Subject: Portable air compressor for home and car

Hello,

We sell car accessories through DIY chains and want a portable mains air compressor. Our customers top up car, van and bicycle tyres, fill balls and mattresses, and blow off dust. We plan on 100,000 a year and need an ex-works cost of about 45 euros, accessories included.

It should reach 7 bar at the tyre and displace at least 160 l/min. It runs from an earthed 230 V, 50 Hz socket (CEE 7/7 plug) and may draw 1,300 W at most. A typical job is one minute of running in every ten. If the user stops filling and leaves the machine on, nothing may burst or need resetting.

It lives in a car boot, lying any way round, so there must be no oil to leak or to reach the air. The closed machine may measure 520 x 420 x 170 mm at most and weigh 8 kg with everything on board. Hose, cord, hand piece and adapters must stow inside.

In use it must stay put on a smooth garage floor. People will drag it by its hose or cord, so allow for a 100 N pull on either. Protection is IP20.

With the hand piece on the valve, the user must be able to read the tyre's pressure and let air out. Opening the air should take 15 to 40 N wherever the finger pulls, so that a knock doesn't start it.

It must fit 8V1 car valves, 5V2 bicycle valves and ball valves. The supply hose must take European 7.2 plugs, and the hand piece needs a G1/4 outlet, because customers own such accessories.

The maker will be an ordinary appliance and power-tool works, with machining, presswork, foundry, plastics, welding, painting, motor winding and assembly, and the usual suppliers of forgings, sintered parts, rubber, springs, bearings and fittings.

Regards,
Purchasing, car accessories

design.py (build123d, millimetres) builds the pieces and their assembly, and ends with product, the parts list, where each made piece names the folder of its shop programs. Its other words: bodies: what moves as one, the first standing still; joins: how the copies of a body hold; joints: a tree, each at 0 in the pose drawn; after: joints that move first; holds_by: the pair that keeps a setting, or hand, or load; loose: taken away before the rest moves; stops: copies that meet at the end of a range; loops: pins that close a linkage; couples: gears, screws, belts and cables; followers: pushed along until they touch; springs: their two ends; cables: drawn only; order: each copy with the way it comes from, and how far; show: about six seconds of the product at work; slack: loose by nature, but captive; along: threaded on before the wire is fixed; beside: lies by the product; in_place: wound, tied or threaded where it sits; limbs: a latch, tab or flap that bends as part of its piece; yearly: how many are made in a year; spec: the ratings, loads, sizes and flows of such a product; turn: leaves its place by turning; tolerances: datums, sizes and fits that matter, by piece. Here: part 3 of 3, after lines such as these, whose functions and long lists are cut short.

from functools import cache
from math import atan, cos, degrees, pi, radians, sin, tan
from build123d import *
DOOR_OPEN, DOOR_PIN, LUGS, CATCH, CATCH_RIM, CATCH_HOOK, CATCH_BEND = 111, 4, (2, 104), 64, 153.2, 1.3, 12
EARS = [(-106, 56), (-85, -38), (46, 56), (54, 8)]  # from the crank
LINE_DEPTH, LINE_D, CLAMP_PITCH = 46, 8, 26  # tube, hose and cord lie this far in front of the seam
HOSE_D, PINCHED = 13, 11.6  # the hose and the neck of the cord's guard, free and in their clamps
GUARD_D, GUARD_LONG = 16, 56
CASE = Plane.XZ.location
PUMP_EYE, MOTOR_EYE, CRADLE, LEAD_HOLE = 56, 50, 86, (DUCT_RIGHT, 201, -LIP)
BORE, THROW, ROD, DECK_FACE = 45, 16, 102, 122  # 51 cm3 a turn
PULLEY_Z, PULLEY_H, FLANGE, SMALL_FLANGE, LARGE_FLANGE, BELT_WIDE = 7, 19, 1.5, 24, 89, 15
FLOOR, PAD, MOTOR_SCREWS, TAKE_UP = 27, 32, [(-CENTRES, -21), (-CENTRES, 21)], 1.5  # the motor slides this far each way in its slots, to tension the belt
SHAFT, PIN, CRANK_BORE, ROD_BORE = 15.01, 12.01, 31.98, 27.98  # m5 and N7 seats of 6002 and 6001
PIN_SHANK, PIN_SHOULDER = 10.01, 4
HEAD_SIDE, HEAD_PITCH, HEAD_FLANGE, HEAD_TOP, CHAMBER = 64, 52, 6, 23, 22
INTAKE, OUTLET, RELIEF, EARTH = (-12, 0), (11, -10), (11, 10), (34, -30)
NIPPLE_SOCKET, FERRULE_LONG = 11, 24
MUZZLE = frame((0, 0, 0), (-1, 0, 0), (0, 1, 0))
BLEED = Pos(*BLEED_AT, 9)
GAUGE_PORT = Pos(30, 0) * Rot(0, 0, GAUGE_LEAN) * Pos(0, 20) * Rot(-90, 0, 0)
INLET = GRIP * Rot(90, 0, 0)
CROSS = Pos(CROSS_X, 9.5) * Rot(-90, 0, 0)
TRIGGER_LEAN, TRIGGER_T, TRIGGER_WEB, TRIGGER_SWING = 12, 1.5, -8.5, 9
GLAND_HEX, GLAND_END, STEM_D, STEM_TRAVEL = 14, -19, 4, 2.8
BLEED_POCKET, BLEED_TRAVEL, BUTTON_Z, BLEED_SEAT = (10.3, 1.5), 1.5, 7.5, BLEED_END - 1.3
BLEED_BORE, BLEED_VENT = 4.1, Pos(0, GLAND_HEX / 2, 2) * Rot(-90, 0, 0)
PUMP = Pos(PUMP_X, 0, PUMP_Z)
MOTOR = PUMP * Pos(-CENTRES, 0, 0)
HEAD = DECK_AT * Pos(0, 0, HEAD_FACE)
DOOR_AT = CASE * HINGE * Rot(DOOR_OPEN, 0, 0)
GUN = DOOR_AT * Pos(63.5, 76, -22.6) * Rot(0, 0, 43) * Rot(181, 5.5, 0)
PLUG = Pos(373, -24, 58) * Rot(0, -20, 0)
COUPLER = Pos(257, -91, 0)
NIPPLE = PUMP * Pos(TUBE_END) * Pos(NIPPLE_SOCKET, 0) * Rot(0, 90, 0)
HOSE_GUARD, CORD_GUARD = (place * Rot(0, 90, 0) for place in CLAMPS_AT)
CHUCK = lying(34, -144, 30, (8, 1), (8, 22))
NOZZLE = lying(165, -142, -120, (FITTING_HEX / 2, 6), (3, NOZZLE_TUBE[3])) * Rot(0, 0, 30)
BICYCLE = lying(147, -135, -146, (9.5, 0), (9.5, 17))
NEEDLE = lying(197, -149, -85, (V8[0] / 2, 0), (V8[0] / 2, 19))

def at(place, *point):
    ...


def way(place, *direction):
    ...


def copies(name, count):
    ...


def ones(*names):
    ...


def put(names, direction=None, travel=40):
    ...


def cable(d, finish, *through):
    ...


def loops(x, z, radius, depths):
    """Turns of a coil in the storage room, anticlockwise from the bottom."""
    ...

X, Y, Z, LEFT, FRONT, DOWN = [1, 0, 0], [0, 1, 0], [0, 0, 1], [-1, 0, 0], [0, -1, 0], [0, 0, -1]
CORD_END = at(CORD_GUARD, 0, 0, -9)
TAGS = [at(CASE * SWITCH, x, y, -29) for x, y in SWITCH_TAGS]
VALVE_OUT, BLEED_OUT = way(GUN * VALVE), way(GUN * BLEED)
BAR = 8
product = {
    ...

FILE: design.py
    "cables": [  # the first two are air hoses, the third is the three-core mains cord
        cable(HOSE_D, "black rubber", (at(NIPPLE, 0, 0, FERRULE_LONG), X), (at(HOSE_GUARD, 0, 0, GUARD_LONG), X), ([325, -5, 115], [0.2, 0.6, -1]), *loops(382, 118, 62, (12, 12, 10, 14))[:3], ([312, 22, 115], DOWN), ([385, 5, 38], [1, -0.3, 0]),
              ([448, -28, 115], [0, -0.2, 1]), ([415, -50, 184], [-1, -0.3, 0.5]), ([308, -80, 187], [-1, -0.25, -0.45]), ([256, -96, 108], [-0.1, 0, -1]), (at(COUPLER, 0, 0, 61), DOWN)),
        cable(12.5, "black rubber", ("gun", at(GUN * MUZZLE, 0, 0, 24), way(GUN * MUZZLE)), ([318, -82, 56], [-1, 0.1, -0.1]), ([187, -84, 37], [-1, -0.15, -0.2]), (at(CHUCK, 0, 0, 47), way(CHUCK, 0, 0, -1))),
        cable(LINE_D, "black plastic", ("plug", at(PLUG, 0, 0, -50), [1, 0.4, -0.4]), ([440, 20, 50], [0.3, 0.4, 1]), *loops(372, 140, 72, (0, 36, 37, 38, 40, 43, 46, 48, 50, 50))[1:],
              ([410, 5, 232], [-0.8, -1, 0.6]), (at(CORD_GUARD, 0, 0, GUARD_LONG), LEFT), (CORD_END, LEFT)),
        *[cable(2.4, colour + " plastic", (CORD_END, LEFT), ([tag[0] + 12, -20, 244], [-1, 0.3, -0.6]), (tag, FRONT)) for colour, tag in zip(("brown", "blue"), TAGS[2:])],
        cable(2.4, "green plastic", (CORD_END, LEFT), ([246, -12, 228], [-0.3, 0.3, -1]), ([226, -14, 170], [-0.2, 0, -1]), ([208, -30, 118], [-0.2, -0.2, -1]), (at(PUMP, EARTH[0] - 12, EARTH[1], 35.4), X)),
        *[cable(2.4, colour + " plastic", (tag, Y), (at(CASE * Pos(LEAD_HOLE), 0, 0, -y / 3), LEFT), (at(MOTOR, 30, y, 135.4), LEFT)) for colour, tag, y in zip(("brown", "blue"), TAGS[:2], (-5, 5))],
    ],
    "order": [
        {"group": "crank", "steps": [put("Crank pulley-1"), put("Crankshaft-1", Z), put("Crank pin-1", DOWN)]},
        {"group": "piston", "steps": [put("Piston rod-1"), put(ones("Rod bearing outer", "Rod bearing inner"), DOWN), put("Rod circlip-1", DOWN), *[put(n, LEFT) for n in ones("Cup seal", "Retainer", "Retainer screw")]]},

        *[{"group": f"valve {k}", "steps": [put(f"Valve plate-{k}"), *[put(n, side) for n in (f"Reed-{k}", f"Reed backer-{k}", copies("Reed screw", 2 * k)[-2:])]]} for k, side in ((1, LEFT), (2, X))],
        {"group": "motor", "steps": [put(ones("Motor", "Motor shaft")), put("Small pulley-1", DOWN), put("Motor ring-1", Z, 80), put("Motor fan-1", Z), put("Motor clip-1", LEFT)]},
        {"group": "pump", "steps": [
            put("Crankcase-1"), put(["Main bearing outer-1", "Main bearing inner-1"], Z, 50),
            put("@crank", DOWN, 130),  # a tube anvil in the open hub backs the first bearing's inner ring
            put("Spacer-1", Z), put(["Main bearing outer-2", "Main bearing inner-2"], Z),  # the ram bears on both rings, and the anvil on the shaft's lower end
            put("Crank clip-1", Z), put("Hub circlip-1", Z),
            *[put(n, Z) for n in ones("Earth tag", "Earth washer", "Earth screw")], put("@motor", Z, 70), put(copies("Motor washer", 2), DOWN, 70), put(copies("Motor screw", 2), DOWN, 70),
            {"put": ["Belt-1"], "in_place": "wound"},  # over the flange with the motor slid in; then the motor is drawn out and its screws are tightened
            put("@piston", DOWN, 80),
            *[put(n, DOWN) for n in ones("Pump fan", "Fan washer", "Fan screw")],
            *[put(n, LEFT, 50) for n in ["Liner-1", "Cylinder gasket-1", "@valve 1", "Middle gasket-1", "@valve 2", "Head gasket-1", copies("Head sleeve", 4), "Head-1", copies("Head washer", 4), copies("Head screw", 4),
                                         "Elbow-1", "Relief valve-1", "Intake filter-1"]],
            put("Delivery tube-1", FRONT), put(ones("Hose nipple", "Hose ferrule"), X),
            *[put(name, Z if z > FLOOR else DOWN, 20) for name, (_, z) in zip(copies("Rubber mount", 4), EARS)]]},
        {"group": "stem", "steps": [put("Valve stem-1"), put("Seat ring-1", VALVE_OUT, 50)]},
        {"group": "cartridge", "steps": [put("Valve gland-1"), put("Stem ring-1", VALVE_OUT, 10), put("Gland ring-1", way(GUN, 1, 0, 0), 10), put("@stem", way(GUN, 1, 0, 0), 50)]},
        {"group": "bleed", "steps": [put("Bleed stem-1"), *[put(n, BLEED_OUT, 30) for n in ones("Bleed ring", "Bleed gland", "Bleed spring", "Bleed button")]]},
        {"group": "tail", "steps": [put("Hose tail-1"), put("Tail ring-1", way(GUN, 1, 0, 0), 12)]},
        {"group": "gun", "steps": [
            put("Gun body-1"), *[put(n, way(GUN * INLET), 130) for n in ones("Air tube", "Gun grip", "Inlet plug")], put("Passage plug-1", way(GUN * CROSS)), put("Valve spring-1", VALVE_OUT, 50), put("@cartridge", VALVE_OUT, 50), put("@bleed", BLEED_OUT),
            put("Trigger-1", way(GUN, -1, -1, 0), 50), put("Trigger rivet-1", BLEED_OUT), put(ones("Gauge", "Gauge dial", "Gauge pointer", "Gauge window"), way(GUN * GAUGE_PORT)),
            put("Gauge guard-1", BLEED_OUT), put("@tail", VALVE_OUT)]},
        {"group": "nozzle", "steps": [put("Nozzle base-1"), put("Nozzle tube-1", way(NOZZLE)), put("Nozzle ring-1", way(NOZZLE, 0, 0, -1), 12)]},
        {"group": "bicycle", "steps": [put("Bicycle adapter-1"), put("Adapter ring-1", way(BICYCLE), 10)]},
        {"group": "needle", "steps": [put("Needle base-1"), put("Ball needle-1", way(NEEDLE))]},
        {"group": "rear", "steps": [put("Rear shell-1"), put(ones("Rear top pad", "Rear side pad") + copies("Shoe", 4)[2:], Y)]},  # all pads and shoes are moulded onto their shells
        put("Front shell-1"), put(ones("Front top pad", "Front side pad") + copies("Shoe", 4)[:2], FRONT), put(ones("Switch", "Rocker", "Switch cover"), FRONT),
        *[put(n, Y, 130) for n in ["@pump", copies("Mount washer", 4), copies("Mount screw", 4), "Hose guard-1", "Cord guard-1", copies("Clamp", 2), copies("Clamp screw", 4), "Mains plug-1",  # guards and plug come on their hose and cord
                                   "@rear", copies("Case screw", 8), copies("Foot", 4), copies("Foot screw", 4)]],
        {**put("Door-1", FRONT), "turn": {"at": at(DOOR_AT), "axis": way(DOOR_AT, -1, 0, 0), "angle": DOOR_OPEN - 90}}, put("@gun", way(GUN), 60),
        *[put(n, Z) for n in ["Coupler-1", ones("Chuck", "Chuck lever"), "@nozzle", "@bicycle", "Taper adapter-1", "@needle"]],
    ],
    "tolerances": {  # the press fits of the drive
        "Crank pulley": {"features": [{"at": [x, 0, PULLEY_H / 2], "size": "H6", "ra": 0.8} for x in (0, THROW)]},
        "Small pulley": {"features": [{"at": [0, 0, PULLEY_H / 2], "size": "H6", "ra": 0.8}]},
        **{name: {"features": [{"at": [d / 2, 0, PULLEY_Z + PULLEY_H / 2], "size": "h5", "ra": 0.4}]} for name, d in (("Crankshaft", SHAFT), ("Crank pin", PIN_SHANK))},
    },
    "beside": ones("Nozzle base", "Nozzle tube", "Nozzle ring", "Bicycle adapter", "Adapter ring", "Taper adapter", "Needle base", "Ball needle"),
    "show": [
        {"move": {"switch": 28, "gun": 40}, "seconds": 0.8},
        {"move": {"motor": 3600}, "seconds": 1.5, "steady": True},
        {"move": {"motor": 8400, "trigger": TRIGGER_SWING, "pointer": 140}, "seconds": 2, "steady": True},
        {"move": {"trigger": 0, "switch": 0}, "seconds": 0.6},
        {"move": {"bleed": BLEED_TRAVEL, "pointer": 110}, "seconds": 1},
        {"move": {"bleed": 0}, "seconds": 0.4},
    ],
    "spec": {
        "volts": 230, "watts": 1100, "ip": 20, "grams": 6400, "rpm": 3550, "mates": [["Gun body-1", "G1/4"]],
        "loads": [{"in": name, "bar": BAR} for name in ones("Head", "Liner", "Delivery tube", "Gun body", "Air tube")],
        "work": [{"drive": "trigger", "by": "finger", "out": "valve", "travel": 2.5, "newtons": 28}],
        "flows": [
            {"of": "air", "bar": 0, "in": at(HEAD, *INTAKE, HEAD_TOP + 5), "out": at(HEAD, *INTAKE, 6)},
            {"of": "air", "bar": BAR, "in": at(HEAD, *OUTLET, 6), "out": at(NIPPLE, 0, 0, -6)},
            {"of": "air", "bar": BAR, "in": at(GUN * MUZZLE, 0, 0, -40), "out": at(GUN * BLEED * BLEED_VENT, 0, 0, -3), "open": {"bleed": BLEED_TRAVEL}, "shut": {"bleed": 0}},
            {"of": "air", "bar": BAR, "in": at(GUN * INLET, 0, 0, 10), "out": at(GUN * MUZZLE, 0, 0, -10), "open": {"trigger": TRIGGER_SWING, "valve": STEM_TRAVEL}, "shut": {"trigger": 0, "valve": 0}},
        ],
    },
}
